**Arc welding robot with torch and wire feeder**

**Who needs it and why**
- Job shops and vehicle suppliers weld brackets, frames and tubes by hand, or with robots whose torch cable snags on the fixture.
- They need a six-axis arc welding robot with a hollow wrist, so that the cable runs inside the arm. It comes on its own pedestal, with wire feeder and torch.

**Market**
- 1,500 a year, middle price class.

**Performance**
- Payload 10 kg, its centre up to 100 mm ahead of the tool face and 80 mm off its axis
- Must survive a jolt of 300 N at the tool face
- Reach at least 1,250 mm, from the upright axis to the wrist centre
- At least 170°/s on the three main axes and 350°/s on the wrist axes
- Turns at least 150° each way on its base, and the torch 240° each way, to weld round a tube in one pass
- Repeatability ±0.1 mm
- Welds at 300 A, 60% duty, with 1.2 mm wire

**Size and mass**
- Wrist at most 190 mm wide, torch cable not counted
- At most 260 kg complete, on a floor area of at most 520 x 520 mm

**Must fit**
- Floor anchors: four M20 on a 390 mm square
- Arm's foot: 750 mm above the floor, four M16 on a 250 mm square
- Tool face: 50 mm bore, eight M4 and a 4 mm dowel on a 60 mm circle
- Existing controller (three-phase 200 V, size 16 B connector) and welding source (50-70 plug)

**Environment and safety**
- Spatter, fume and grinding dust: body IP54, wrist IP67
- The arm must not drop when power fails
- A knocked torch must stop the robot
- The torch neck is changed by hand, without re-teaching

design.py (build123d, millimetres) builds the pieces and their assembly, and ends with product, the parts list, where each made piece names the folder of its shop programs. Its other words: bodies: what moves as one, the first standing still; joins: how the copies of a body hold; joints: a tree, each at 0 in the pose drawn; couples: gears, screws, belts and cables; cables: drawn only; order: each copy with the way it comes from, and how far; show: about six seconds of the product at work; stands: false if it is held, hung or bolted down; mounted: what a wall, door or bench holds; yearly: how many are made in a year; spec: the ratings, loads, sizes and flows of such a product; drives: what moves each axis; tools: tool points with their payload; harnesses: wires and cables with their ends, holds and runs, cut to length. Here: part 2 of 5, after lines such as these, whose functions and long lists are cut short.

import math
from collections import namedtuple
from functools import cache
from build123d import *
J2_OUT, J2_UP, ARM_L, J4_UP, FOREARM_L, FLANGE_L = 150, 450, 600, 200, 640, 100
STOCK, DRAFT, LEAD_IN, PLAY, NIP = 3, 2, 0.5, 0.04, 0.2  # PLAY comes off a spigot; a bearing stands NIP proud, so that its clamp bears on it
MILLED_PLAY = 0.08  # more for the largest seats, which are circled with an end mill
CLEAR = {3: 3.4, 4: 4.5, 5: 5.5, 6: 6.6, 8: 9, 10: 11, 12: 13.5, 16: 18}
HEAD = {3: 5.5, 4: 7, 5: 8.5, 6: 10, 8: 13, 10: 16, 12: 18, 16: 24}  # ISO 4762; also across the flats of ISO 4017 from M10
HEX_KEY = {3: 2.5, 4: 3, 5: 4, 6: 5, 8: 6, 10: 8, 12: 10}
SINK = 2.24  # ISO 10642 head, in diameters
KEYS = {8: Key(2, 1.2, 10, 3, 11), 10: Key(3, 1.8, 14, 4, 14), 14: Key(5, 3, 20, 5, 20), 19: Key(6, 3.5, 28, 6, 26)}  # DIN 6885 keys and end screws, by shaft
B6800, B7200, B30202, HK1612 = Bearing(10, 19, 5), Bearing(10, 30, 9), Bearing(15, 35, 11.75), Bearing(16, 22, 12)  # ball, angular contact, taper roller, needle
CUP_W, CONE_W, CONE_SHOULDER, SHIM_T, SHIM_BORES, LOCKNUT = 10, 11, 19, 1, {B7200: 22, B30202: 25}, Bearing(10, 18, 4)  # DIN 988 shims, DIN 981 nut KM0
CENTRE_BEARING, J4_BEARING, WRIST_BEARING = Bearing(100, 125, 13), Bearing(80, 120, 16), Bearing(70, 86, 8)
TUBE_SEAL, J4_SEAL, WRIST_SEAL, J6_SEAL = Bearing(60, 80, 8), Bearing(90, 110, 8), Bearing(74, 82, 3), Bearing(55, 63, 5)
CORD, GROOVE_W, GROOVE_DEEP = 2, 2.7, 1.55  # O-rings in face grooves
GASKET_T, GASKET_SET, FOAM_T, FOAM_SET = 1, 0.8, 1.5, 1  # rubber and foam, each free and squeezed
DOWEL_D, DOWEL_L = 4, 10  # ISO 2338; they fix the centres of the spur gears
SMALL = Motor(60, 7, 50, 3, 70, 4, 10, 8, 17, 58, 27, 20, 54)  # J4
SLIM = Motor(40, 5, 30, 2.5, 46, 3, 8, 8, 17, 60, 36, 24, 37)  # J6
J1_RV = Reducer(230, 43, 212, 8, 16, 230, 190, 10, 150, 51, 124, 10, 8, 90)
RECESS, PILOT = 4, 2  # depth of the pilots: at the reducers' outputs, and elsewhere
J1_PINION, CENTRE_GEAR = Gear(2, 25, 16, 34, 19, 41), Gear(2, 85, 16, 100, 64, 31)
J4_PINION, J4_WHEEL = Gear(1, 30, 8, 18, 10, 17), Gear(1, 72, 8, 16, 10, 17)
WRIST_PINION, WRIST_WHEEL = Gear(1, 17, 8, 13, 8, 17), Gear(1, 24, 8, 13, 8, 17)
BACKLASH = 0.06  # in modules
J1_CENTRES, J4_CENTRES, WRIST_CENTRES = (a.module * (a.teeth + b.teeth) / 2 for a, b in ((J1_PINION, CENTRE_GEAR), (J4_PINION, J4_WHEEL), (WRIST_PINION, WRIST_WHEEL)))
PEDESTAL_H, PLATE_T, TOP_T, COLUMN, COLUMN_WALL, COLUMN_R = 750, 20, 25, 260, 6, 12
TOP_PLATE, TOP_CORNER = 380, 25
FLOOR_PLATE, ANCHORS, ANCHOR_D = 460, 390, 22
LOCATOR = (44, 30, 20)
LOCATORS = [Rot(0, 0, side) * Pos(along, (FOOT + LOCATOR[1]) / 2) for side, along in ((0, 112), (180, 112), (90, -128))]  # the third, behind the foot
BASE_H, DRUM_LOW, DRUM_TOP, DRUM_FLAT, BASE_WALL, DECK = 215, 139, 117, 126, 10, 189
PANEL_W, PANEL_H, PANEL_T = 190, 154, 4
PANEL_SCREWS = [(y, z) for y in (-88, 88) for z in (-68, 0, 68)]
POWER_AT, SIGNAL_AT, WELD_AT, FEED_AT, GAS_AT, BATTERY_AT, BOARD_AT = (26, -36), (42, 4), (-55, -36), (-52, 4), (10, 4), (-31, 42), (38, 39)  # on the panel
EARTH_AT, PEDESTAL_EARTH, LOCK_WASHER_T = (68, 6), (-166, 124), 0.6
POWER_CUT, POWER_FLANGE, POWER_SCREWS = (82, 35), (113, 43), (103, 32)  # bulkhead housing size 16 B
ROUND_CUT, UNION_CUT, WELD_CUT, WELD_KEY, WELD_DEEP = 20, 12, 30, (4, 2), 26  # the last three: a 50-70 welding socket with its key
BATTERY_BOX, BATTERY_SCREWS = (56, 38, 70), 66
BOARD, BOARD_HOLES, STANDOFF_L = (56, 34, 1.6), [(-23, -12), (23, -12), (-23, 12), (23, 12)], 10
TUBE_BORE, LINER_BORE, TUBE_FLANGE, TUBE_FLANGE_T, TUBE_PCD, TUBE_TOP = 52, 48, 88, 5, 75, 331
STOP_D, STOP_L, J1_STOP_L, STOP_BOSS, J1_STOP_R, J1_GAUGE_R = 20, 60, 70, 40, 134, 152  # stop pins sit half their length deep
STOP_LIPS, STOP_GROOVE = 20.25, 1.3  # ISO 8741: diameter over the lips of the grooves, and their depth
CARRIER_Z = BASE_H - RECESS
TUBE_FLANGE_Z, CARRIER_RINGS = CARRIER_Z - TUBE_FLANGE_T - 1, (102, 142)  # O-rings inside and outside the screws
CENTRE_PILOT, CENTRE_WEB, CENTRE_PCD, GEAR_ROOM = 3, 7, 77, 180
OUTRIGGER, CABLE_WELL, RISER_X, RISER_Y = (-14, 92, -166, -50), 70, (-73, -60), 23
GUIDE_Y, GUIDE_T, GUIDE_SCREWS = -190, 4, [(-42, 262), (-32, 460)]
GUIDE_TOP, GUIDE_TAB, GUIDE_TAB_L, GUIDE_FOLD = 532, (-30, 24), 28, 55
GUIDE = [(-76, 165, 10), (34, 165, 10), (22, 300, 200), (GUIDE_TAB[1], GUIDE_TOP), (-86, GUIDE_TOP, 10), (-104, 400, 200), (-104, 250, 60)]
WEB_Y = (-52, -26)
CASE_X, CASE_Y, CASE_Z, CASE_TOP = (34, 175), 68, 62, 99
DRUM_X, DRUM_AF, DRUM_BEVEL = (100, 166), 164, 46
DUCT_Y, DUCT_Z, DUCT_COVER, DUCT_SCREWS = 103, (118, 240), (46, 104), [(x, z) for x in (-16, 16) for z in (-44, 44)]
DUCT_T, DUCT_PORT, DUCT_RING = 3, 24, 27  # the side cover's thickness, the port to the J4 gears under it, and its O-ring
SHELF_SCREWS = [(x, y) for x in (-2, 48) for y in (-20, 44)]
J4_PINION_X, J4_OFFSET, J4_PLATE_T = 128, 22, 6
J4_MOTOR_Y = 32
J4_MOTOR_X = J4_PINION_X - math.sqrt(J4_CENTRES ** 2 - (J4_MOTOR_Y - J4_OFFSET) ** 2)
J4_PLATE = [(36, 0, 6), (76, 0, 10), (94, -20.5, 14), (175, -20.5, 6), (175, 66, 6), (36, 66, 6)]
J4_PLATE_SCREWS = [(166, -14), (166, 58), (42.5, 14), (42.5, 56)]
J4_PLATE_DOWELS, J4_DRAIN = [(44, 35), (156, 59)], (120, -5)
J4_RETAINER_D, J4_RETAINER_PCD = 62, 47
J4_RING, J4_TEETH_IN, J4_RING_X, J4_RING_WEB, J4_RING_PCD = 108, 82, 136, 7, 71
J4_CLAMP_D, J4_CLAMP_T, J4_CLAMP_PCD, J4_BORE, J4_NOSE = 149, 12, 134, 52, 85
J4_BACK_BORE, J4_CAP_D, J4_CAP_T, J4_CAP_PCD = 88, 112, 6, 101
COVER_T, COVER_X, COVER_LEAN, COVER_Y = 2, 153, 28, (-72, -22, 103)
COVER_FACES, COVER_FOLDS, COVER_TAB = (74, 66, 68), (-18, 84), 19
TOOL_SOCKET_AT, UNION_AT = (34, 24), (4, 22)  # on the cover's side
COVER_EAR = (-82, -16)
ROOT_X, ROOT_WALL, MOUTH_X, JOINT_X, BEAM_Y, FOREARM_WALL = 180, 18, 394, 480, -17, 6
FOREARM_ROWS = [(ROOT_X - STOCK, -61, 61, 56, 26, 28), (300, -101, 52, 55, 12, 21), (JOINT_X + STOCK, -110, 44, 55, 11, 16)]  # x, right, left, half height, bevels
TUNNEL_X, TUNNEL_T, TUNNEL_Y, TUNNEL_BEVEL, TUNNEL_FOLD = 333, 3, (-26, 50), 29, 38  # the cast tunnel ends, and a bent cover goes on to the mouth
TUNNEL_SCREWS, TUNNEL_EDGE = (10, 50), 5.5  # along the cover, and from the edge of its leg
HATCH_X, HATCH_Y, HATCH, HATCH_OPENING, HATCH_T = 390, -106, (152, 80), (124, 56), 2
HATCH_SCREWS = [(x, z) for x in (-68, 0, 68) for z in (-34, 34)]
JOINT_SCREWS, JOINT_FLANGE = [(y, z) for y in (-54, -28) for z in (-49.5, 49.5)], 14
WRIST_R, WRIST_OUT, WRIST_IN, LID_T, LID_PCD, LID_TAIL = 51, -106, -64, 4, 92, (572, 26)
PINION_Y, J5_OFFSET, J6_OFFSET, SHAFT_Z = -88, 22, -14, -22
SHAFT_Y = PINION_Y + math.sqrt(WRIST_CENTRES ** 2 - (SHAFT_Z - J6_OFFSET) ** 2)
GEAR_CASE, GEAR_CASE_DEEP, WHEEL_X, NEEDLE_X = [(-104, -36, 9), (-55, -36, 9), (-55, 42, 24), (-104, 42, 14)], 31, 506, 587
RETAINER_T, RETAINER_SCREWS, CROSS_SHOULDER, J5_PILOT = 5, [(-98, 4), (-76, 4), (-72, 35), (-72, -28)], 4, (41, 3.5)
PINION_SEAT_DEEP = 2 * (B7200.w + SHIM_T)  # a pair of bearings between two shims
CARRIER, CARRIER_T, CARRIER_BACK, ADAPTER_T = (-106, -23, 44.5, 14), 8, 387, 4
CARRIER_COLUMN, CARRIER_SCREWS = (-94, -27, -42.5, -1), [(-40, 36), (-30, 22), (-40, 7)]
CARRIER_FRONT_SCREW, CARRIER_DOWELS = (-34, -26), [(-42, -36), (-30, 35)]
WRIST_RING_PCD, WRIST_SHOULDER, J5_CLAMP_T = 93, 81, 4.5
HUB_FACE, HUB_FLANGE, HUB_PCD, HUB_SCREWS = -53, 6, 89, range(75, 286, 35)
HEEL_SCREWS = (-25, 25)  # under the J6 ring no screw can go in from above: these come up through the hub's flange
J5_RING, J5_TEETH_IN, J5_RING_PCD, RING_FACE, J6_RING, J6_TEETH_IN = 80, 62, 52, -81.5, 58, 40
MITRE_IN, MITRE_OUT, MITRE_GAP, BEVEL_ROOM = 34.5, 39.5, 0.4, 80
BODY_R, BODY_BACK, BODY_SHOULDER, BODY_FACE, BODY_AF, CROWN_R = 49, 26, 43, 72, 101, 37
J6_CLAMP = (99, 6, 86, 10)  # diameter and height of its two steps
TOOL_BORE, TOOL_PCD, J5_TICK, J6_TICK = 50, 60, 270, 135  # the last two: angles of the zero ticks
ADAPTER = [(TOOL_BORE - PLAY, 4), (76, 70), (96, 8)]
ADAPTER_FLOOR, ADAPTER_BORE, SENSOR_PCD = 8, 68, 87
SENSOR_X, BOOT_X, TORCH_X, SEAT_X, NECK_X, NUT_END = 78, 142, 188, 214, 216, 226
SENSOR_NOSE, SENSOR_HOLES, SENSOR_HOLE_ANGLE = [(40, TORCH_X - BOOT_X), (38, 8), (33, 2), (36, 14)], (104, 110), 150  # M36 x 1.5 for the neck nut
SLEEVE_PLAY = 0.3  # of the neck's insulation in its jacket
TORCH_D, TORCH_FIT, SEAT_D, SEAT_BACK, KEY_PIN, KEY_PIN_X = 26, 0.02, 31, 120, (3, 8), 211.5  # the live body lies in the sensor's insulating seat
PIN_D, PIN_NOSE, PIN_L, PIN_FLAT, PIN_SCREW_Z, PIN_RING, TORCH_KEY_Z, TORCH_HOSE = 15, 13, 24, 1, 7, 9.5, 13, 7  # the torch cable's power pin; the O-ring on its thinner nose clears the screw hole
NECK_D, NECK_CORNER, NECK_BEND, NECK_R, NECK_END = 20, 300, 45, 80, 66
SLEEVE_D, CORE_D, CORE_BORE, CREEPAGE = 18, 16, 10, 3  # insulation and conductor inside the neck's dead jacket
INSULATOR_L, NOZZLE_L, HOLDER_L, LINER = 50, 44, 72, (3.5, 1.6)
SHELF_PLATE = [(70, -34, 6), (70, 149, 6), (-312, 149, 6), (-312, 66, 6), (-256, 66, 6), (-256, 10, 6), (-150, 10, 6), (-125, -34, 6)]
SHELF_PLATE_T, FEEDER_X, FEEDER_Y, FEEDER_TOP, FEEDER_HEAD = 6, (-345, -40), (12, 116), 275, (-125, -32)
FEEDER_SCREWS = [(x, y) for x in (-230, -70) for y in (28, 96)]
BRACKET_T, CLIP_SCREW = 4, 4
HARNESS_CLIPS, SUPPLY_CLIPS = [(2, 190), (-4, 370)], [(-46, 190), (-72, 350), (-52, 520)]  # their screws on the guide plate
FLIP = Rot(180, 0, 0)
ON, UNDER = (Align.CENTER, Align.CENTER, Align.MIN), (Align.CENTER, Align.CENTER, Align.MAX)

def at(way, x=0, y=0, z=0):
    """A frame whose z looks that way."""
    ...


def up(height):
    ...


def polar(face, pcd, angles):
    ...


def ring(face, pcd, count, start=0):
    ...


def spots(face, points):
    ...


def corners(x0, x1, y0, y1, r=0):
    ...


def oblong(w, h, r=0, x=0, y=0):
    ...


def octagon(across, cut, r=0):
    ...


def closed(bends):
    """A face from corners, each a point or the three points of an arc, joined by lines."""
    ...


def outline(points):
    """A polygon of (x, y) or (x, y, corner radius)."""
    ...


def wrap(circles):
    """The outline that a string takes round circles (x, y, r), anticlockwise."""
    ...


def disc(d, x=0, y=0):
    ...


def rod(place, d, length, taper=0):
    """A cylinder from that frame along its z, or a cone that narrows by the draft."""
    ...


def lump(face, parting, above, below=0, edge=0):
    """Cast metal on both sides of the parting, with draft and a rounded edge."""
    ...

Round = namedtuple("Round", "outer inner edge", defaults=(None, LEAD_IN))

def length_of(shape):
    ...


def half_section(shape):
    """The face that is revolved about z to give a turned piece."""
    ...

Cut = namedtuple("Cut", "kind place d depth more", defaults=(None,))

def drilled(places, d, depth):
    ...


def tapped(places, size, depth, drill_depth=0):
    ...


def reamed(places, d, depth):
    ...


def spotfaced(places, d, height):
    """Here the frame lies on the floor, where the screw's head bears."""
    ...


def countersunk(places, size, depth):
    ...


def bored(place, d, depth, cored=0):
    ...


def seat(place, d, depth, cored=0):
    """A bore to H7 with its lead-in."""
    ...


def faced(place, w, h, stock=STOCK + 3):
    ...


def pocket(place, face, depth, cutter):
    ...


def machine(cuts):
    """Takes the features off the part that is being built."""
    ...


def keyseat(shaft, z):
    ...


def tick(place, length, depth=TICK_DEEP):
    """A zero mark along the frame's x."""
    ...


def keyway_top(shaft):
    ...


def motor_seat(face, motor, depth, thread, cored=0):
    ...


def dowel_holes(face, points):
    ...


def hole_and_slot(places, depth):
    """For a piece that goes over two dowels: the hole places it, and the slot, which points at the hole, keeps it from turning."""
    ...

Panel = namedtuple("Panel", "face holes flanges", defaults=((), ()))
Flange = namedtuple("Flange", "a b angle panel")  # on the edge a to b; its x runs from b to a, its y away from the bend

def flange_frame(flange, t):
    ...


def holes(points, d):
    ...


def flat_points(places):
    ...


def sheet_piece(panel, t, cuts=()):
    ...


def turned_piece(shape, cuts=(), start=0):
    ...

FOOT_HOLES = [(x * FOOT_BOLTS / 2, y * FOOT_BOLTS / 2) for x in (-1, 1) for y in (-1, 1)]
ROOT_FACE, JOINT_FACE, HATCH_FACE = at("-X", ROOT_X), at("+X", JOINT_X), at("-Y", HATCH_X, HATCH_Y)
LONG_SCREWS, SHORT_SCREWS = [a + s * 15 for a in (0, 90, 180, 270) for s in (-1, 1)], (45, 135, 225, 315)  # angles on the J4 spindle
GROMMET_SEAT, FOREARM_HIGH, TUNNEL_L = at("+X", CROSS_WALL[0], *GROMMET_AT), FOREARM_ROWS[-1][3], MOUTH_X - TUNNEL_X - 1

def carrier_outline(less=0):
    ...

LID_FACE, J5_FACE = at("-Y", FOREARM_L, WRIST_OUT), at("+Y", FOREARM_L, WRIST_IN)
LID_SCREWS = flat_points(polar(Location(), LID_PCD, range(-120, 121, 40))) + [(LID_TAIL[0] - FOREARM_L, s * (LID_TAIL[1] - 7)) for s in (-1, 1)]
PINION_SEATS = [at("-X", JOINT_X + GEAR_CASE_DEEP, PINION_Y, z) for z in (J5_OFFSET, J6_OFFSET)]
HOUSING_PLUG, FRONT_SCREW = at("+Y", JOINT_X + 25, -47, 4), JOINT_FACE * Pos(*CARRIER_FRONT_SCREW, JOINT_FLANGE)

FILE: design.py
@cache
def wrist_housing_body():
    back, outer, high = JOINT_X - STOCK, FOREARM_ROWS[-1][1], FOREARM_ROWS[-1][3]
    plan = [(back, outer), (FOREARM_L + 70, outer), (FOREARM_L + 70, WRIST_IN + 4), (JOINT_X + 70, WRIST_IN + 4),
            (JOINT_X + JOINT_FLANGE + 4, WRIST_IN + 2.5, 3), (JOINT_X + JOINT_FLANGE + 4, BEAM_Y), (back, BEAM_Y)]
    gusset = [(JOINT_X + 8, WRIST_IN - 4), (JOINT_X + 78, WRIST_IN - 4), (JOINT_X + 78, WRIST_IN + 1), (JOINT_X + 36, -46), (JOINT_X + 8, -43)]
    with BuildPart() as part:
        extrude(at("-Y") * wrap([(FOREARM_L, 0, WRIST_R), (back - 10, 0, high)]), 1 - outer)
        chamfer(part.faces().sort_by(Axis.Y)[0].edges(), 5)
        add(lump(outline(plan), Location(), 60, 60), mode=Mode.INTERSECT)
        add(lump(outline(gusset), Location(), 42, 42))
    return part.part


def wrist_housing_room():
    with BuildPart() as part:
        add(rod(J5_FACE * up(30) * FLIP, WRIST_SHOULDER - 2 * STOCK, 100))
        extrude(JOINT_FACE * up(-20) * Face(outline(GEAR_CASE).outer_wire().offset_2d(-STOCK)), GEAR_CASE_DEEP + 20 - STOCK, dir=(1, 0, 0))
        for place in PINION_SEATS:
            add(rod(place * up(5) * FLIP, 14, 120))
    return part.part


def wrist_housing_cuts():
    back, floor = at("-X", JOINT_X), JOINT_X + GEAR_CASE_DEEP
    return (pocket(LID_FACE * up(6), outline(corners(LID_TAIL[0] - FOREARM_L - 10, 60, -62, 62, 10)), 6, 20) + tapped(spots(LID_FACE, LID_SCREWS), 3, 8)
            + bored(J5_FACE * up(5), 2 * WRIST_R + 4, 5 + NIP, 72) + seat(J5_FACE, WRIST_BEARING.od, WRIST_BEARING.w, 72)
            + bored(J5_FACE * up(-WRIST_BEARING.w), WRIST_SHOULDER, 34, 72) + tapped(ring(J5_FACE, WRIST_RING_PCD, 8, 22.5), 3, 8)
            + faced(back * Pos(-62, 0), 100, 116) + pocket(back, outline([(y, -z, r) for y, z, r in GEAR_CASE]), GEAR_CASE_DEEP, 16)
            + [c for p in PINION_SEATS for c in seat(p, B7200.od, PINION_SEAT_DEEP)]
            + drilled(PINION_SEATS, HK1612.od + 1, NEEDLE_X - floor - 2) + reamed([p * up(floor - NEEDLE_X + 2) for p in PINION_SEATS], HK1612.od, 32)
            + dowel_holes(back, [(y, -z) for y, z in CARRIER_DOWELS]) + drilled([at("-X", JOINT_X, *CARRIER_FRONT_SCREW)], CLEAR[4], JOINT_FLANGE + 2) + spotfaced([FRONT_SCREW], 14, 6)
            + spotfaced([HOUSING_PLUG], 10, 4) + tapped([HOUSING_PLUG], 6, 9)
            + tapped([at("-X", floor, y, z) for y, z in RETAINER_SCREWS], 4, 9) + tapped([at("-X", JOINT_X, y, z) for y, z in CARRIER_SCREWS], 4, 10)
            + drilled(spots(back, JOINT_SCREWS), CLEAR[5], JOINT_FLANGE + 2) + spotfaced(spots(JOINT_FACE * up(JOINT_FLANGE), JOINT_SCREWS), 14, 6))


@cache
def make_wrist_housing():
    with BuildPart() as part:
        add(wrist_housing_body())
        add(wrist_housing_room(), mode=Mode.SUBTRACT)
        machine(wrist_housing_cuts())
    return part.part


# ======== Wrist body
HUB_SEAT, J6_FACE, J6_SEAL_SEAT, BODY_PLUG = at("-Y", y=HUB_FACE), at("+X", BODY_FACE), at("+X", MITRE_IN - 1), at("+Y", 54, BODY_AF / 2 - 2)
BODY_SCREWS = polar(at("+Y", y=-BODY_SHOULDER - 1), HUB_PCD, HUB_SCREWS)


@cache
def wrist_body_body():
    outer, front = HUB_FACE - STOCK, BODY_FACE + STOCK
    plan = [(-60, outer), (BODY_FACE - 5, outer), (BODY_FACE - 5, -BODY_AF / 2 + 0.1), (front, -BODY_AF / 2 + 0.1), (front, BODY_AF / 2 - 0.1),
            (BODY_SHOULDER + 1, BODY_AF / 2 - 0.1), (BODY_BACK - 1, CROWN_R - 0.6),
            (BODY_BACK - 1, 1 - BODY_BACK), (-60, 1 - BODY_BACK)]
    crown = [(0, BODY_BACK - 2), (CROWN_R, BODY_BACK - 2), (BODY_R, BODY_SHOULDER, 8), (BODY_R, 60), (0, 60)]
    with BuildPart() as part:
        revolve(outline([(r, -h, *edge) for r, h, *edge in crown]), Axis.Y)
        loft([at("+X", x) * outline(octagon(across, 0.28 * across, 12)) for x, across in ((BODY_BACK - 2, 2 * CROWN_R - 2), (BODY_SHOULDER + 1, BODY_AF), (front + 1, BODY_AF))], ruled=True)
        loft([at("-Y", y=y) * outline([(10, -high - 6), (BODY_FACE - 4, -high, 5), (BODY_FACE - 4, high, 5), (10, high + 6)])
              for y, high in ((-BODY_BACK, 18), (8 - BODY_SHOULDER, 36), (outer - 5, 36))], ruled=True)  # heel between the two rings
        add(lump(outline(plan), Location(), 60, 60), mode=Mode.INTERSECT)
    return part.part


def wrist_body_room():
    with BuildPart() as part:
        add([rod(at(way) * up(MITRE_OUT + 1), BEVEL_ROOM - 2 * STOCK, 50) for way in ("-Y", "+X")])
        add(rod(at("+X", BODY_BACK - 10), J6_SEAL.bore - 9, 40))
    return part.part


def wrist_body_cuts():
    toe, heel = MITRE_IN - 1, MITRE_OUT - 2.5
    return (faced(HUB_SEAT * Pos(12, 0), 134, 106) + seat(HUB_SEAT, BEVEL_ROOM, -HUB_FACE - heel) + bored(at("-Y", y=-heel), BEVEL_ROOM - 5, heel - toe)
            + drilled(polar(HUB_SEAT, HUB_PCD, HUB_SCREWS), CLEAR[3], 12) + spotfaced(BODY_SCREWS, 6.2, 18) + tapped(polar(HUB_SEAT, HUB_PCD, HEEL_SCREWS), 3, 8)
            + faced(J6_FACE * up(-NIP), 116, 106) + seat(J6_FACE, WRIST_BEARING.od, WRIST_BEARING.w) + bored(J6_FACE * up(-WRIST_BEARING.w), BEVEL_ROOM, BODY_FACE - WRIST_BEARING.w - heel)
            + bored(at("+X", heel), BEVEL_ROOM - 5, heel - toe) + seat(J6_SEAL_SEAT, J6_SEAL.od, J6_SEAL.w) + bored(J6_SEAL_SEAT * up(-J6_SEAL.w), J6_SEAL.bore + 2, 5)
            + tapped(ring(J6_FACE, WRIST_RING_PCD, 8, 22.5), 3, 8) + spotfaced([BODY_PLUG], 10, 3) + tapped([BODY_PLUG], 6, 10))


@cache
def make_wrist_body():
    with BuildPart() as part:
        add(wrist_body_body())
        add(wrist_body_room(), mode=Mode.SUBTRACT)
        machine(wrist_body_cuts())
    return part.part


# ======== Pedestal
TOP_PANEL = Panel(outline(octagon(TOP_PLATE, TOP_CORNER)), [disc(30)])  # the hole is a vent
TOP_CUTS = (tapped(spots(up(TOP_T), FOOT_HOLES), 16, 17, 20) + tapped([up(TOP_T) * p for p in LOCATORS], 12, 18, 21)  # blind, so that none opens on the column's weld
            + tapped([at("+Z", *PEDESTAL_EARTH, TOP_T)], 6, 12))
FLOOR_PANEL = Panel(outline(oblong(FLOOR_PLATE, FLOOR_PLATE, 20)), holes([p[:2] for p in oblong(ANCHORS, ANCHORS)], ANCHOR_D))
COLUMN_L = PEDESTAL_H - PLATE_T - TOP_T
LOCATOR_CUTS = drilled([up(LOCATOR[2])], CLEAR[12] + 1, LOCATOR[2] + 1)  # wide, so that it is set against the cast foot


def make_pedestal_top():
    return sheet_piece(TOP_PANEL, TOP_T, TOP_CUTS)


def make_pedestal_foot():
    return sheet_piece(FLOOR_PANEL, PLATE_T)


def make_pedestal_column():
    with BuildPart() as part:
        with BuildSketch():
            RectangleRounded(COLUMN, COLUMN, COLUMN_R)
            offset(amount=-COLUMN_WALL, mode=Mode.SUBTRACT)
        extrude(amount=COLUMN_L)
    return part.part


def make_locating_block():
    with BuildPart() as part:
        Box(*LOCATOR, align=ON)
        machine(LOCATOR_CUTS)
    return part.part


# ======== Spur gears
def tip_diameter(gear):
    return gear.module * (gear.teeth + 2)


def toothed(gear):
    """Involute teeth of 20 degrees, one of them on +x."""
    pitch, angle = gear.module * gear.teeth / 2, math.radians(20)
    base, root, tip = pitch * math.cos(angle), pitch - 1.25 * gear.module, pitch + 1.1 * gear.module
    involute = lambda a: math.tan(a) - a
    half = lambda r: (math.pi / 2 - BACKLASH) / gear.teeth + involute(angle) - involute(math.acos(min(base / r, 1)))
    point = lambda r, a: Vector(r * math.cos(a), r * math.sin(a))
    flank, bends = (max(base, root), pitch, tip), []
    for middle in (math.tau * k / gear.teeth for k in range(gear.teeth)):
        rising, falling = ([point(r, middle + s * half(r)) for r in flank[::-s]] for s in (-1, 1))
        bends += [[point(root, middle - half(root))], rising, falling, [point(root, middle + half(root))]]
    return closed(bends)


def cut_teeth(gear, z):
    extrude(up(z) * (disc(tip_diameter(gear) + 4) - toothed(gear)), gear.width, dir=(0, 0, 1), mode=Mode.SUBTRACT)


def cut_keyway(bore, length):
    extrude(outline(corners(0, keyway_top(bore), -KEYS[bore].w / 2, KEYS[bore].w / 2)), length, mode=Mode.SUBTRACT)


def gear_blank(gear):
    return Round([(gear.hub, gear.length - gear.width), (tip_diameter(gear), gear.width)], [(gear.bore, gear.length)], 0.3)


def spur_gear(gear):
    with BuildPart() as part:
        revolve(half_section(gear_blank(gear)), Axis.Z)
        cut_teeth(gear, gear.length - gear.width)
        cut_keyway(gear.bore, gear.length)
    return part.part


def make_j1_pinion():
    return spur_gear(J1_PINION)


def make_j4_pinion():
    return spur_gear(J4_PINION)


def make_j4_wheel():
    return spur_gear(J4_WHEEL)


def make_wrist_pinion():
    return spur_gear(WRIST_PINION)


def make_wrist_wheel():
    return spur_gear(WRIST_WHEEL)


CENTRE_BLANK = Round([(tip_diameter(CENTRE_GEAR), CENTRE_GEAR.width), (106, 2), (CENTRE_GEAR.hub, CENTRE_BEARING.w)],
                     [(J1_RV.pinion, CENTRE_PILOT), (CENTRE_GEAR.bore, CENTRE_WEB), (88, CENTRE_GEAR.length - CENTRE_PILOT - CENTRE_WEB)])
CENTRE_SCREWS = ring(up(CENTRE_PILOT + CENTRE_WEB), CENTRE_PCD, 6)
CENTRE_CUTS = drilled([p * up(-CENTRE_WEB) * FLIP for p in CENTRE_SCREWS], CLEAR[5], CENTRE_WEB + 1)


def make_centre_gear():
    with BuildPart() as part:
        revolve(half_section(CENTRE_BLANK), Axis.Z)
        cut_teeth(CENTRE_GEAR, 0)
        machine(CENTRE_CUTS)
    return part.part


# ======== Turned pieces of the joints; a lip seal slides on over a cone and runs on a hard, plunge-ground track, to DIN 3760
TUBE_CONE, TUBE_TRACK = (TUBE_SEAL.bore - 4, 5), 14
CABLE_TUBE = Round([(TUBE_SEAL.bore - PLAY, TUBE_FLANGE_Z - DECK), (TUBE_FLANGE, TUBE_FLANGE_T), (TUBE_SEAL.bore + 2, TUBE_TOP - CARRIER_Z + 1 - TUBE_TRACK - TUBE_CONE[1]),
                    (TUBE_SEAL.bore, TUBE_TRACK), (TUBE_SEAL.bore, *TUBE_CONE)], [(TUBE_BORE, TUBE_TOP - DECK)])
TUBE_LINER = Round([(TUBE_BORE + 0.1, TUBE_TOP - DECK + 3), (TUBE_CONE[0] + 1, 2.5)],
                   [(LINER_BORE + 2, LINER_BORE, 3), (LINER_BORE, TUBE_TOP - DECK), (LINER_BORE, LINER_BORE + 3, 2.5)])  # the cables slide on it
TUBE_SCREWS = ring(up(TUBE_FLANGE_Z - DECK + TUBE_FLANGE_T), TUBE_PCD, 4, 45)
TUBE_CUTS = drilled([p * up(-TUBE_FLANGE_T) * FLIP for p in TUBE_SCREWS], CLEAR[4], TUBE_FLANGE_T + 1)

J4_BEARING_X, SPINDLE_X = DRUM_X[1] - PILOT - J4_BEARING.w, DRUM_X[0] - J4_CAP_T - 2
SPINDLE_L = ROOT_X + PILOT - SPINDLE_X
J4_SPINDLE = Round([(TUBE_CONE[0], TUBE_SEAL.bore, TUBE_CONE[1]), (TUBE_SEAL.bore, J4_BEARING_X + NIP - SPINDLE_X - TUBE_CONE[1]), (J4_BEARING.bore, J4_BEARING.w - NIP),
                    (J4_SEAL.bore, ROOT_X - DRUM_X[1] + PILOT - TUBE_CONE[1]), (J4_SEAL.bore, J4_NOSE - PLAY, TUBE_CONE[1]), (J4_NOSE - PLAY, PILOT)], [(J4_BORE, SPINDLE_L)])
SPINDLE_CUTS = drilled(polar(up(SPINDLE_L), J4_RING_PCD, LONG_SCREWS), CLEAR[5], 35) + drilled(polar(up(SPINDLE_L), J4_RING_PCD, SHORT_SCREWS), CLEAR[4], 35) + spotfaced(polar(up(SPINDLE_L - 5), J4_RING_PCD, SHORT_SCREWS), 8, 5)

J4_CLAMP = Round([(J4_BEARING.od - MILLED_PLAY, PILOT), (J4_CLAMP_D, J4_CLAMP_T - 2), (J4_CLAMP_D, J4_CLAMP_D - 4, 2)], [(106, PILOT + J4_CLAMP_T - J4_SEAL.w), (J4_SEAL.od, J4_SEAL.w)])
J4_CLAMP_SCREWS = ring(up(PILOT + J4_CLAMP_T / 2), J4_CLAMP_PCD, 8, 22.5)
J4_CLAMP_CUTS = spotfaced(J4_CLAMP_SCREWS, 9.5, J4_CLAMP_T / 2) + drilled(J4_CLAMP_SCREWS, CLEAR[5], J4_CLAMP_T / 2 + 1) + tick(*polar(up(PILOT + J4_CLAMP_T), J4_CLAMP_PCD - 8, [270]), 12)
J4_CAP = Round([(J4_BACK_BORE - PLAY, RECESS), (J4_CAP_D, J4_CAP_T)], [(TUBE_SEAL.od, TUBE_SEAL.w), (TUBE_SEAL.bore + 3, RECESS + J4_CAP_T - TUBE_SEAL.w)])
J4_CAP_SCREWS = ring(up(RECESS + J4_CAP_T), J4_CAP_PCD, 4, 45)
J4_CAP_CUTS = drilled(J4_CAP_SCREWS, CLEAR[4], J4_CAP_T + 1)
CROSS_SPAN = CROSS_SHOULDER + 2 * (B30202.w - CONE_W)
CROSS_SPACER = Round([(CONE_SHOULDER, CROSS_SPAN)], [(B30202.bore + 0.2, CROSS_SPAN)], 0.3)  # its length sets the preload of the cross shaft's bearings

J5_BEARING_Y = WRIST_IN - WRIST_BEARING.w
CROSS_Y, HUB_END = J5_BEARING_Y - J5_PILOT[1], J5_BEARING_Y + NIP - J5_PILOT[1]
J5_HUB = Round([(J5_PILOT[0] - PLAY / 2, J5_PILOT[1]), (WRIST_BEARING.bore, WRIST_BEARING.w - NIP), (WRIST_SEAL.bore - 1.5, WRIST_SEAL.bore, 1.5),
                (WRIST_SEAL.bore, HUB_FACE - HUB_FLANGE - WRIST_IN - 1.5), (2 * BODY_R, HUB_FLANGE), (BEVEL_ROOM - PLAY, 3.5)],
               [(B30202.od, B30202.w - NIP), (B30202.od - 6, CROSS_SHOULDER), (B30202.od, HUB_FACE + 3.5 - CROSS_Y - B30202.w - CROSS_SHOULDER)])
J5_HUB_SCREWS = polar(at("-Z", z=HUB_FACE - HUB_FLANGE - HUB_END), HUB_PCD, HEEL_SCREWS)
J5_HUB_CUTS = (tapped(polar(up(HUB_FACE - HUB_END), HUB_PCD, HUB_SCREWS), 3, HUB_FLANGE + 1.5) + tick(*polar(up(HUB_FACE - HUB_END), 2 * BODY_R + 2, [J5_TICK]), 4, HUB_FLANGE)
               + tapped(ring(at("-Z", z=J5_PILOT[1]), J5_RING_PCD, 6), 4, 9) + countersunk(J5_HUB_SCREWS, 3, HUB_FLANGE))
J5_CLAMP = Round([(2 * WRIST_R, J5_CLAMP_T)], [(80, J5_CLAMP_T - WRIST_SEAL.w), (WRIST_SEAL.od, WRIST_SEAL.w)], 0.3)
J5_CLAMP_SCREWS = ring(up(J5_CLAMP_T), WRIST_RING_PCD, 8, 22.5)
J5_CLAMP_CUTS = countersunk(J5_CLAMP_SCREWS, 3, J5_CLAMP_T) + tick(*polar(up(J5_CLAMP_T), 2 * WRIST_R - 2, [J5_TICK]), 6, 1)
J6_CLAMP_RING = Round([J6_CLAMP[:2], J6_CLAMP[2:]], [(80, J6_CLAMP[1] + J6_CLAMP[3] - WRIST_SEAL.w), (WRIST_SEAL.od, WRIST_SEAL.w)], 0.3)
J6_CLAMP_SCREWS = ring(up(J6_CLAMP[1]), WRIST_RING_PCD, 8, 22.5)
J6_CLAMP_CUTS = (drilled([p * up(-J6_CLAMP[1]) * FLIP for p in J6_CLAMP_SCREWS], CLEAR[3], J6_CLAMP[1] + 1)
                 + tick(*polar(up(length_of(J6_CLAMP_RING)), J6_CLAMP[2] - 2, [J6_TICK]), 6))
TOOL_FLANGE_L = FLANGE_L - BODY_FACE + PILOT
TOOL_FLANGE = Round([(WRIST_BEARING.bore, PILOT), (WRIST_SEAL.bore, TOOL_FLANGE_L - PILOT - 4), (WRIST_SEAL.bore, WRIST_SEAL.bore - 3, 4)], [(TOOL_BORE, TOOL_FLANGE_L)])
FLANGE_SCREWS, TOOL_DOWEL = ring(up(TOOL_FLANGE_L - 8), TOOL_PCD, 4), Rot(0, 0, 45) * Pos(TOOL_PCD / 2, 0)
TOOL_FLANGE_CUTS = (spotfaced(FLANGE_SCREWS, 7.5, 8) + drilled(FLANGE_SCREWS, CLEAR[4], TOOL_FLANGE_L - 7)
                    + tapped(ring(up(TOOL_FLANGE_L), TOOL_PCD, 8, 22.5), 4, 10) + reamed([up(TOOL_FLANGE_L) * TOOL_DOWEL], 4, 6) + tick(*polar(up(TOOL_FLANGE_L), WRIST_SEAL.bore - 4, [J6_TICK]), 6))

END_L = WRIST_WHEEL.length - 0.5  # a shaft ends short of its gear, so that the end screw clamps the gear
SHAFT_SEAT_X = CARRIER_BACK - ADAPTER_T + SLIM.shoulder + 2 * WRIST_WHEEL.length - WRIST_WHEEL.width
END_FLOAT = 0.3  # of the drive shaft, so that its gears never pinch the two bearings
DRIVE_SHAFT = Round([(WRIST_WHEEL.bore - 0.02, END_L), (B6800.bore, JOINT_X - SHAFT_SEAT_X + END_FLOAT), (WRIST_PINION.bore - 0.02, END_L)], None, 0.3)
SHAFT_L = length_of(DRIVE_SHAFT)
SHAFT_KEYSEATS = keyseat(8, END_L - WRIST_WHEEL.length / 2) + keyseat(8, SHAFT_L - END_L + WRIST_PINION.length / 2)
SHAFT_ENDS = tapped([at("-Z"), up(SHAFT_L)], 3, 8)


def make_cable_tube():
    return turned_piece(CABLE_TUBE, TUBE_CUTS)


def make_j4_spindle():
    return turned_piece(J4_SPINDLE, SPINDLE_CUTS)


def make_j4_clamp_ring():
    return turned_piece(J4_CLAMP, J4_CLAMP_CUTS)


def make_j4_seal_cap():
    return turned_piece(J4_CAP, J4_CAP_CUTS)


def make_tube_liner():
    return turned_piece(TUBE_LINER)


def make_cross_spacer():
    return turned_piece(CROSS_SPACER)


def make_j5_hub():
    return turned_piece(J5_HUB, J5_HUB_CUTS)


def make_j5_clamp_ring():
    return turned_piece(J5_CLAMP, J5_CLAMP_CUTS)


def make_j6_clamp_ring():
    return turned_piece(J6_CLAMP_RING, J6_CLAMP_CUTS)


def make_tool_flange():
    return turned_piece(TOOL_FLANGE, TOOL_FLANGE_CUTS)


def make_drive_shaft():
    return turned_piece(DRIVE_SHAFT, SHAFT_KEYSEATS + SHAFT_ENDS)


# ======== Carrier of the wrist motors
J5_MOTOR_FACE = at("-X", JOINT_X - CARRIER_T, PINION_Y + WRIST_CENTRES, J5_OFFSET)
J6_MOTOR_FACE = at("-X", CARRIER_BACK - ADAPTER_T, SHAFT_Y + WRIST_CENTRES, SHAFT_Z)
SHAFT_SEATS = [at("+X", JOINT_X, SHAFT_Y, SHAFT_Z), at("-X", SHAFT_SEAT_X, SHAFT_Y, SHAFT_Z)]
ADAPTER_SCREWS, ADAPTER_DOWELS = ([(y, SHAFT_Z + s * z) for s in (-1, 1)] for y, z in ((-88, 11), (-80, 15.5)))
J6_MOTOR_SCREWS = flat_points(ring(Pos(SHAFT_Y + WRIST_CENTRES, SHAFT_Z), SLIM.pcd, 4, 45))
CARRIER_CUTS = (pocket(at("-X", CARRIER_BACK), wrap([(SHAFT_Y, -SHAFT_Z, 14), (SHAFT_Y + WRIST_CENTRES, -SHAFT_Z, 10.5)]), SHAFT_SEAT_X - CARRIER_BACK, 12)
                + seat(SHAFT_SEATS[1], B6800.od, B6800.w) + tapped([at("-X", CARRIER_BACK, y, z) for y, z in ADAPTER_SCREWS + J6_MOTOR_SCREWS], 3, 9)
                + seat(SHAFT_SEATS[0], B6800.od, B6800.w) + drilled(SHAFT_SEATS[:1], 16, JOINT_X - SHAFT_SEAT_X)
                + motor_seat(J5_MOTOR_FACE * up(-CARRIER_T) * FLIP, SLIM, CARRIER_T + 1, CARRIER_T + 1.5) + drilled(spots(JOINT_FACE, CARRIER_SCREWS), CLEAR[4], CARRIER_T + 1)
                + tapped(spots(JOINT_FACE, [CARRIER_FRONT_SCREW]), 4, 13) + hole_and_slot(spots(JOINT_FACE, CARRIER_DOWELS), DOWEL_L / 2 + 1) + dowel_holes(at("-X", CARRIER_BACK), [(y, -z) for y, z in ADAPTER_DOWELS]))
CARRIER_PLATE, CARRIER_POST = carrier_outline(0.1), outline(corners(*CARRIER_COLUMN, 5))


def make_motor_carrier():
    with BuildPart() as part:
        extrude(JOINT_FACE * CARRIER_PLATE, -CARRIER_T)
        extrude(at("+X", CARRIER_BACK) * CARRIER_POST, JOINT_X - CARRIER_T - CARRIER_BACK)
        machine(CARRIER_CUTS)
    return part.part


# ======== Plates, covers and brackets
def pair(centre, span):
    return [(centre[0] + s * span / 2, centre[1]) for s in (-1, 1)]


def weld_key(side, play=0):
    """The key on the welding socket's neck takes the twist of the plug."""
    return outline(oblong(WELD_KEY[0] + play, 2 * WELD_KEY[1] + play, 0.5, 0, side * WELD_CUT / 2))


BOARD_POSTS, STRUT_SCREWS = [(BOARD_AT[0] + x, BOARD_AT[1] + y) for x, y in BOARD_HOLES], pair((-18, 6), 18)
POWER_HOLES = [p[:2] for p in oblong(*POWER_SCREWS)]
CONNECTOR_PANEL = Panel(outline(oblong(PANEL_W, PANEL_H, 8)), holes(PANEL_SCREWS + [EARTH_AT], CLEAR[5]) + holes(STRUT_SCREWS, CLEAR[4]) + holes([SIGNAL_AT, FEED_AT], ROUND_CUT + 0.3)
                        + holes([GAS_AT, BATTERY_AT], UNION_CUT + 0.3) + [outline(oblong(*POWER_CUT, 2, *POWER_AT)), disc(WELD_CUT + 0.3, *WELD_AT), Pos(*WELD_AT) * weld_key(1, 0.3)])
CONNECTOR_CUTS = (tapped(spots(Pos(*POWER_AT, PANEL_T), POWER_HOLES) + spots(up(PANEL_T), pair(BATTERY_AT, BATTERY_SCREWS)), 4, PANEL_T + 2)
                  + tapped(spots(up(PANEL_T), BOARD_POSTS), 3, PANEL_T + 2))


def tab(width, length):
    return Panel(outline([(0, 0), (width, 0), (width, length, 4), (0, length, 4)]))


def angle_bracket(width, foot, leg, foot_holes=()):
    """The foot lies behind the bend, along -y; the leg stands up."""
    return Panel(outline([(-width / 2, -foot, 4), (width / 2, -foot, 4), (width / 2, 0), (-width / 2, 0)]), foot_holes, [Flange((width / 2, 0), (-width / 2, 0), 90, tab(width, leg))])


STRUT_PANEL, STRUT_CLIPS = angle_bracket(32, 20, 104), [at("+Y", -8, 2 * BRACKET_T, 100), at("+Y", 8, 2 * BRACKET_T, 100) * Rot(0, 0, 180)]
STRUT_CUTS = tapped(spots(up(BRACKET_T), pair((0, -12), 18)), 4, BRACKET_T + 2) + tapped(STRUT_CLIPS, CLIP_SCREW, BRACKET_T + 2)
RISER_PANEL = angle_bracket(18, 76, 58, holes([(0, x + 1.5 * BRACKET_T) for x in RISER_X], CLEAR[5]))
RISER_CLIPS = [at(side, 2, y, z) * Rot(0, 0, 180) for side, y, z in (("+Y", 2 * BRACKET_T, 56), ("-Y", BRACKET_T, 40))]
RISER_CUTS = tapped(RISER_CLIPS, CLIP_SCREW, BRACKET_T + 2)
GUIDE_PANEL = Panel(outline(GUIDE), holes(GUIDE_SCREWS, CLEAR[6]), [Flange((GUIDE_TAB[1], GUIDE_TOP), (GUIDE_TAB[0], GUIDE_TOP), GUIDE_FOLD, tab(GUIDE_TAB[1] - GUIDE_TAB[0], GUIDE_TAB_L))])
HARNESS_SEATS = spots(up(GUIDE_T), HARNESS_CLIPS) + [flange_frame(GUIDE_PANEL.flanges[0], GUIDE_T) * Pos(12, 18, GUIDE_T)]
GUIDE_CUTS = tapped(HARNESS_SEATS + spots(up(GUIDE_T), SUPPLY_CLIPS), CLIP_SCREW, GUIDE_T + 2)
J4_PLATE_PANEL, J4_PLATE_CLIP = Panel(outline(J4_PLATE), [disc(SMALL.pilot - 2, J4_MOTOR_X, J4_MOTOR_Y)]), (139, 50)
J4_PLATE_CUTS = (motor_seat(at("-Z", J4_MOTOR_X, J4_MOTOR_Y), SMALL, J4_PLATE_T + 0.5, J4_PLATE_T + 1.5, SMALL.pilot - 3)
                 + drilled([at("-Z", *p) for p in J4_PLATE_SCREWS], CLEAR[5], J4_PLATE_T + 1) + tapped([at("-Z", *J4_PLATE_CLIP)], CLIP_SCREW, J4_PLATE_T + 2)
                 + hole_and_slot([at("-Z", *p) for p in J4_PLATE_DOWELS], J4_PLATE_T + 1) + tapped([at("-Z", *J4_DRAIN)], 6, J4_PLATE_T + 2))
J4_RETAINER_SCREWS = ring(up(RETAINER_T), J4_RETAINER_PCD, 4, 45)
J4_RETAINER_PANEL = Panel(disc(J4_RETAINER_D), holes(flat_points(J4_RETAINER_SCREWS), CLEAR[5]) + [disc(SHIM_BORES[B30202] + 1)])
WRIST_RETAINER_PANEL = Panel(Face(outline(GEAR_CASE).outer_wire().offset_2d(-0.5)), holes([(PINION_Y, J5_OFFSET), (PINION_Y, J6_OFFSET)], SHIM_BORES[B7200]))
WRIST_RETAINER_CUTS = drilled(spots(up(RETAINER_T), RETAINER_SCREWS), CLEAR[4], RETAINER_T + 1)
ADAPTER_PANEL = Panel(CARRIER_POST, [disc(SLIM.pilot - 2, SHAFT_Y + WRIST_CENTRES, SHAFT_Z)])
ADAPTER_CUTS = (seat(at("+Z", SHAFT_Y + WRIST_CENTRES, SHAFT_Z, ADAPTER_T), SLIM.pilot, ADAPTER_T + 0.5, SLIM.pilot - 3) + hole_and_slot(spots(up(ADAPTER_T), ADAPTER_DOWELS), ADAPTER_T + 1)
                + drilled(spots(up(ADAPTER_T), ADAPTER_SCREWS + J6_MOTOR_SCREWS), CLEAR[3], ADAPTER_T + 1))
DUCT_PANEL = Panel(outline(oblong(*DUCT_COVER, 6)), holes(DUCT_SCREWS, CLEAR[4]))
HATCH_PANEL = Panel(outline(oblong(*HATCH, 8)), holes(HATCH_SCREWS, CLEAR[4]))
HATCH_GASKET = Panel(HATCH_PANEL.face, HATCH_PANEL.holes + [outline(oblong(*HATCH_OPENING, 10))])
LID_PANEL = Panel(wrap([(0, 0, WRIST_R - 1), *((LID_TAIL[0] - FOREARM_L, s * (LID_TAIL[1] - 7), 7) for s in (1, -1))]), holes(LID_SCREWS, CLEAR[3]))
LID_DRAIN = (-12, -33)
LID_CUTS = tapped(spots(up(LID_T), [(0, 0), LID_DRAIN]), 4, LID_T + 2)  # vent and grease outlet
LID_GASKET = Panel(LID_PANEL.face, LID_PANEL.holes + [disc(WRIST_SHOULDER + 1)])
SHELF_PANEL, SHELF_CLIP = Panel(outline(SHELF_PLATE), holes(SHELF_SCREWS + FEEDER_SCREWS, CLEAR[8])), (50, 98)
SHELF_CUTS = tapped([at("+Z", *SHELF_CLIP, SHELF_PLATE_T)], CLIP_SCREW, SHELF_PLATE_T + 2)


def elbow_cover_panel():
    """x runs across the elbow, y down the slanted front; the flanges at the sides and the bottom fold inward, the lip on top outward."""
    (right, step, left), (front, chin, floor) = COVER_Y, COVER_FACES
    ear, lug = COVER_EAR, (J4_PLATE_SCREWS[0][1] - 7, J4_PLATE_SCREWS[1][1] + 7)
    wide = left - step - 6
    underside = Panel(outline([(0, 0), (wide - 6, 0), (wide - 6, floor, 3), (0, floor, 3)]))
    lower = Panel(outline([(0, 0), (wide, 0), (wide, chin - 3), (wide - 3, chin - 3), (wide - 3, chin), (3, chin), (3, chin - 3), (3, 3), (0, 3)]), (),
                  [Flange((wide - 3, chin), (3, chin), COVER_FOLDS[1], underside), Flange((3, chin - 3), (3, 6), 90, Panel(outline([(0, 0), (chin - 9, 0), (chin - 9, 48, 3), (0, 14, 3)])))])
    side = Panel(outline([(0, 0), (front - 6, 0), (front - 6, 12, 3), (front - 34, 62, 6), (-18, 44, 6), (-18, 6, 3), (0, 6)]), [disc(ROUND_CUT + 0.3, *TOOL_SOCKET_AT), disc(UNION_CUT + 0.3, *UNION_AT)])
    lip = Panel(outline([(0, 0), (lug[1] - lug[0], 0), (lug[1] - lug[0], COVER_TAB, 3), (0, COVER_TAB, 3)]), holes([(7, COVER_HOLE), (lug[1] - lug[0] - 7, COVER_HOLE)], CLEAR[5] + 0.5))
    face = outline([(lug[0], 0), (lug[1], 0), (left - 3, 0), (left - 3, 3), (left, 3), (left, front - 3), (left - 3, front - 3), (left - 3, front), (step + 3, front), (step, front),
                    (step, front - 12, 2), (WEB_Y[0] - 2, front - 12, 2), (WEB_Y[0] - 2, front - 3, 2), (right, front - 3, 3), (right, 36), (ear[0] - 8, ear[1] + 4, 3),
                    (ear[0] - 8, ear[1] - 22, 3), (ear[0] + 8, ear[1] - 22, 3), (ear[0] + 8, ear[1] - 2), (right + 8, -3), (lug[0] - 4, -3, 2), (lug[0] - 4, 2), (lug[0], 2)])
    return Panel(face, [disc(CLEAR[CLIP_SCREW], *ear)], [Flange((lug[0], 0), (lug[1], 0), COVER_LEAN - 90, lip), Flange((left, 3), (left, front - 3), 90, side),
                                                Flange((left - 3, front), (step + 3, front), COVER_FOLDS[0], lower)])


def tunnel_cover_panel():
    """The side lies in the middle; a bevel and a leg follow above and below."""
    slant = math.radians(TUNNEL_FOLD)
    half, leg = FOREARM_HIGH - 2 * TUNNEL_T - TUNNEL_BEVEL * math.cos(slant), TUNNEL_Y[1] - TUNNEL_Y[0] - 2 * TUNNEL_T - TUNNEL_BEVEL * math.sin(slant)
    bevel = Panel(outline(corners(0, TUNNEL_L, 0, TUNNEL_BEVEL)), (), [Flange((TUNNEL_L, TUNNEL_BEVEL), (0, TUNNEL_BEVEL), 90 - TUNNEL_FOLD, tab(TUNNEL_L, leg))])
    return Panel(outline(corners(0, TUNNEL_L, -half, half)), (), [Flange((TUNNEL_L, half), (0, half), TUNNEL_FOLD, bevel), Flange((0, -half), (TUNNEL_L, -half), TUNNEL_FOLD, bevel)])


TUNNEL_PANEL = tunnel_cover_panel()
TUNNEL_HOLES = [at(way, x, side * FOREARM_HIGH, TUNNEL_Y[1] - TUNNEL_Y[0] - TUNNEL_EDGE) for way, side in (("+Y", 1), ("-Y", -1)) for x in TUNNEL_SCREWS]
TUNNEL_CUTS = countersunk(TUNNEL_HOLES, 3, TUNNEL_T)
LEAN = math.radians(COVER_LEAN)
COVER_HOLE = J4_PLATE_SCREWS[0][0] - COVER_X - COVER_T * math.cos(LEAN)
COVER_FRAME = Plane((COVER_X, 0, CASE_Z - J4_PLATE_T - COVER_T * (2 - math.sin(LEAN))), (0, 1, 0), (-math.cos(LEAN), 0, math.sin(LEAN))).location
COVER_PANEL = elbow_cover_panel()


def make_connector_panel():
    return sheet_piece(CONNECTOR_PANEL, PANEL_T, CONNECTOR_CUTS)


def make_harness_strut():
    return sheet_piece(STRUT_PANEL, BRACKET_T, STRUT_CUTS)


def make_riser_bracket():
    return sheet_piece(RISER_PANEL, BRACKET_T, RISER_CUTS)


def make_guide_plate():
    return sheet_piece(GUIDE_PANEL, GUIDE_T, GUIDE_CUTS)


def make_j4_motor_plate():
    return sheet_piece(J4_PLATE_PANEL, J4_PLATE_T, J4_PLATE_CUTS)


def make_j4_retainer():
    return sheet_piece(J4_RETAINER_PANEL, RETAINER_T)


def make_wrist_retainer():
    return sheet_piece(WRIST_RETAINER_PANEL, RETAINER_T, WRIST_RETAINER_CUTS)


def make_j6_motor_plate():
    """Closes the case of the first J6 spur pair, which is greased for life."""
    return sheet_piece(ADAPTER_PANEL, ADAPTER_T, ADAPTER_CUTS)


def make_side_cover():
    return sheet_piece(DUCT_PANEL, DUCT_T)


def make_forearm_cover():
    return sheet_piece(HATCH_PANEL, HATCH_T)


def make_forearm_gasket():
    return sheet_piece(HATCH_GASKET, FOAM_T)


def make_tunnel_cover():
    return sheet_piece(TUNNEL_PANEL, TUNNEL_T, TUNNEL_CUTS)


def make_wrist_cover():
    return sheet_piece(LID_PANEL, LID_T, LID_CUTS)


def make_wrist_gasket():
    return sheet_piece(LID_GASKET, GASKET_T)


def make_feeder_plate():
    return sheet_piece(SHELF_PANEL, SHELF_PLATE_T, SHELF_CUTS)


def make_elbow_cover():
    return sheet_piece(COVER_PANEL, COVER_T)


def make_encoder_board():
    with BuildPart() as part:
        with BuildSketch():
            Rectangle(*BOARD[:2])
            with Locations(*BOARD_HOLES):
                Circle(3.2 / 2, mode=Mode.SUBTRACT)
        extrude(amount=BOARD[2])
    return part.part


# ======== Torch
TORCH_ADAPTER = Round(ADAPTER, [(40, ADAPTER[0][1] + ADAPTER_FLOOR), (ADAPTER_BORE, SENSOR_X - ADAPTER_FLOOR)])
ADAPTER_BACK = at("-Z", z=ADAPTER[0][1])
TORCH_ADAPTER_CUTS = (drilled(ring(ADAPTER_BACK, TOOL_PCD, 8, 22.5), CLEAR[4], ADAPTER_FLOOR + 1) + drilled([up(ADAPTER[0][1]) * TOOL_DOWEL * FLIP], 4.1, ADAPTER_FLOOR + 1)
                      + tapped(ring(up(length_of(TORCH_ADAPTER)), SENSOR_PCD, 6), 4, ADAPTER[-1][1] + 2))
TORCH_BODY = Round([(TORCH_D - TORCH_FIT, PIN_L + 30)], [(PIN_D + 1.5, PIN_D, 2), (PIN_D, 10.5), (PIN_D, PIN_NOSE, 2), (PIN_NOSE, PIN_L - 14.5), (9, 3), (18, 3), (18, 20.4, 24)], 0.3)  # socket of the power pin, seat 1:10
TORCH_BODY_X, TORCH_KEY = SEAT_X - length_of(TORCH_BODY), KEYS[10]
PIN_SCREW = at("-X", -TORCH_D / 2, 0, PIN_SCREW_Z)
TORCH_BODY_CUTS = (pocket(at("+X", TORCH_D / 2, 0, TORCH_KEY_Z), outline(oblong(TORCH_KEY.w, TORCH_KEY.length, TORCH_KEY.w / 2)), TORCH_KEY.sunk, TORCH_KEY.w)  # key and slot clock the neck
                   + pocket(at("+X", TORCH_D / 2, 0, length_of(TORCH_BODY)), outline(oblong(KEY_PIN[0] + TORCH_FIT, 10, KEY_PIN[0] / 2)), 4, KEY_PIN[0]) + tapped([PIN_SCREW], 6, 8, 9))
NECK_CONE = Round([(18.1, 20.4, 23), (20.4, 1), (TORCH_D, 4), (NECK_D, 7)], [(8, 25), (CORE_D + 0.1, NUT_END - NECK_X)], 0.3)
NECK_CONE_X = SEAT_X - NECK_CONE.outer[0][-1]
KEY_PIN_FOOT = TORCH_D / 2 - KEY_PIN[1] - 0.1
NECK_CONE_CUTS = reamed([at("+X", 10.2, 0, KEY_PIN_X - NECK_CONE_X)], KEY_PIN[0], 10.2 - KEY_PIN_FOOT)
NECK_INSULATOR = Round([(SEAT_D - 1, 9.5), (NECK_D + 3.5, 7)], [(TORCH_D + 0.2, 6.5), (NECK_D + 0.2, 10)], 0.2)  # between the live cone and the nut
NECK_INSULATOR_X = NUT_END + CREEPAGE - length_of(NECK_INSULATOR)
NECK_NUT = Round([(41, 23), (41, 33, 6)], [(SENSOR_NOSE[-1][0], 15), (37, 4), (SEAT_D - 0.5, 6), (NECK_D + 4, 4)])  # turned by hand
NECK_COLLAR = Round([(28, 8)], [(NECK_D - 0.06, 8)])  # the nut, when it is undone, meets it and draws the cone out of its seat
TIP_FRAME = Pos(NECK_CORNER) * Rot(0, NECK_BEND, 0) * at("+X", NECK_END)
NECK_TANGENT, NECK_THREAD = NECK_R * math.tan(math.radians(NECK_BEND / 2)), 18
TIP_HOLDER = Round([(12, 11), (9.4, 3), (14, 20), (10, HOLDER_L - 20)], [(5, 14 + HOLDER_L)])  # M12 into the neck, M14 x 1 for the insulator
HOLDER_THREAD = [Cut("tap", up(length_of(TIP_HOLDER)), 6, 10)]
GAS_HOLES = drilled([at("+X", 5, 0, length_of(TIP_HOLDER) - 13)], 2.5, 11)
CONTACT_TIP = Round([(6, 6), (4.6, 2), (8, 14), (8, 5, 7)], [(3.7, 1.4, 2), (1.4, 27)], 0.3)  # M6, for 1.2 mm wire, with a 60 degree entry cone
GAS_NOZZLE = Round([(21.5, NOZZLE_L - 12), (21.5, 19, 12)], [(18, 10), (18.4, 3), (16, 9), (13, NOZZLE_L - 22)], 0.3)  # M18 x 1

POWER_PIN = Round([(19, 32), (PIN_D - PLAY, 15), (PIN_NOSE - 0.1, 4), (PIN_RING + 0.4, GROOVE_W), (PIN_NOSE - 0.1, 5.5 - GROOVE_W), (PIN_NOSE - 0.1, PIN_NOSE - 2, 2)], [(6, 58.5)], 0.1)  # gas and wire liner pass its bore
PIN_BARREL = drilled([at("-Z")], 15, 20) + drilled([at("-Z")], TORCH_HOSE, 30)  # for the cable's ropes and its gas hose
PIN_BACK = PIN_L - 0.5 - length_of(POWER_PIN)
PIN_RING_Z = length_of(Round(POWER_PIN.outer[:3])) + GROOVE_W / 2
POWER_PIN_CUTS = pocket(at("-X", -PIN_D / 2, 0, PIN_SCREW_Z - PIN_BACK), outline(oblong(20, 7, 3)), PIN_FLAT, 6)
NECK_TUBES = {"Torch neck": (NECK_X, 0, CORE_D, CORE_BORE), "Neck sleeve": (NUT_END, 0, SLEEVE_D - SLEEVE_PLAY, CORE_D),
              "Neck jacket": (NUT_END + CREEPAGE, CREEPAGE, NECK_D, SLEEVE_D)}  # start, short of the tip, diameter, bore


def spanner_flats(d, across, z):
    return [cut for way, side in (("+X", 1), ("-X", -1)) for cut in pocket(at(way, side * d / 2, 0, z), outline(oblong(2 * d, 7, 3)), (d - across) / 2, 6)]


HOLDER_FLATS, TIP_FLATS = spanner_flats(10, 9, length_of(TIP_HOLDER) - 5), spanner_flats(8, 7, 14)


def make_torch_adapter():
    return turned_piece(TORCH_ADAPTER, TORCH_ADAPTER_CUTS)


def make_torch_body():
    return turned_piece(TORCH_BODY, TORCH_BODY_CUTS)


def make_neck_cone():
    return turned_piece(NECK_CONE, NECK_CONE_CUTS)


def make_neck_nut():
    return turned_piece(NECK_NUT)


def sweep_neck(start, tip, d, bore):
    """Adds a tube along the neck's centre line to the part that is being built."""
    corner = [(start, 0), (NECK_CORNER, 0), (tip.position.X, tip.position.Z)]
    with BuildLine(Plane.XZ, mode=Mode.PRIVATE) as path:
        FilletPolyline(*corner, radius=NECK_R)
    sweep(at("+X", start) * (disc(d) - disc(bore)).face(), path.line)


def neck_tube(name, cuts=()):
    start, short, d, bore = NECK_TUBES[name]
    with BuildPart() as part:
        sweep_neck(start, TIP_FRAME * up(-short), d, bore)
        machine(cuts)
    return part.part


def make_torch_neck():
    return neck_tube("Torch neck", [Cut("tap", TIP_FRAME, 12, NECK_THREAD)])


def make_neck_jacket():
    return neck_tube("Neck jacket")


def make_neck_insulator():
    return turned_piece(NECK_INSULATOR)


def make_neck_collar():
    return turned_piece(NECK_COLLAR)


def make_power_pin():
    return turned_piece(POWER_PIN, PIN_BARREL + POWER_PIN_CUTS)


def make_tip_holder():
    return turned_piece(TIP_HOLDER, HOLDER_THREAD + GAS_HOLES + HOLDER_FLATS)


def make_contact_tip():
    return turned_piece(CONTACT_TIP, TIP_FLATS)


def make_gas_nozzle():
    return turned_piece(GAS_NOZZLE)


# ======== Bought parts, to their catalogue sizes
def spun(points, cuts=()):
    """A part revolved about z from (r, z) points."""
    with BuildPart() as part:
        revolve(Plane.XZ * outline(points), Axis.Z)
        machine(cuts)
    return part.part


def annulus(bore, od, height):
    return spun(corners(bore / 2, od / 2, 0, height))


def hexagon(across):
    return outline(flat_points(ring(Location(), across / math.cos(math.pi / 6), 6)))


def threaded(places, size, depth):
    return [Cut("tap", p, size, depth) for p in places]


def socket_screw(size, length, head, key, sunk):
    top = head[-1][1]
    with BuildPart() as part:
        revolve(Plane.XZ * outline([(0, -length), (size / 2, -length), *head, (0, top)]), Axis.Z)
        extrude(up(top) * hexagon(key), -sunk, mode=Mode.SUBTRACT)
    return part.part


def cap_screw(size, length):
    r = HEAD[size] / 2
    return socket_screw(size, length, [(size / 2, 0), (r, 0), (r, 0.9 * size), (r - 0.1 * size, size)], HEX_KEY[size], 0.55 * size)


def button_screw(size, length):
    return socket_screw(size, length, [(size / 2, 0), (0.95 * size, 0), (0.95 * size, 0.1 * size), (0.75 * size, 0.38 * size), (0.42 * size, 0.55 * size)], round(1.3 * size) / 2, 0.3 * size)


def flush_screw(size, length):
    return socket_screw(size, length, [(size / 2, (1 - SINK) * size / 2), (SINK * size / 2, 0)], round(1.3 * size) / 2, 0.4 * size)


def grub_screw(size, length):
    return socket_screw(size, length, [(size / 2, 0)], size / 2, size / 2)


def end_screw(shaft):
    size, washer = KEYS[shaft].screw, KEYS[shaft].washer / 2
    return socket_screw(size, 2 * size, [(size / 2, 0), (washer, 0), (washer, size / 3), (HEAD[size] / 2, size / 3), (HEAD[size] / 2, 4 * size / 3)], HEX_KEY[size], 0.55 * size)


def hex_bolt(size, length):
    with BuildPart() as part:
        extrude(hexagon(HEAD[size]), 0.625 * size)
        Cylinder(size / 2, length, align=UNDER)
    return part.part


def hex_nut(size, across, height):
    with BuildPart() as part:
        extrude(hexagon(across), height)
        Hole(size / 2)
    return part.part


def dowel(d, length):
    return spun(corners(0, d / 2, 0, length))


def grooved_pin(length):
    """Three grooves deepen from one end to the middle; their raised lips grip the hole."""
    r, middle = STOP_D / 2, length / 2
    lips = Plane.XZ * outline([(r - 1, 0), (r - PLAY, 0), (STOP_LIPS / 2, middle), (r - 1, middle)])
    groove = Plane.XZ * outline([(r - LEAD_IN, 0), (r + 1, 0), (r + 1, middle), (r - STOP_GROOVE, middle)])
    with BuildPart() as part:
        Cylinder(r, length, align=ON)
        for section, arc, mode in ((lips, 16, Mode.ADD), (groove, 6, Mode.SUBTRACT)):
            revolve([Rot(0, 0, a - arc / 2) * section for a in (60, 180, 300)], Axis.Z, arc, mode=mode)
    return part.part


def parallel_key(shaft):
    key = KEYS[shaft]
    with BuildPart() as part:
        with BuildSketch():
            SlotOverall(key.length, key.w)
        extrude(amount=key.w)
        chamfer(part.faces().filter_by(Plane.XY).edges(), 0.2 if key.w < 5 else 0.3)
    return part.part
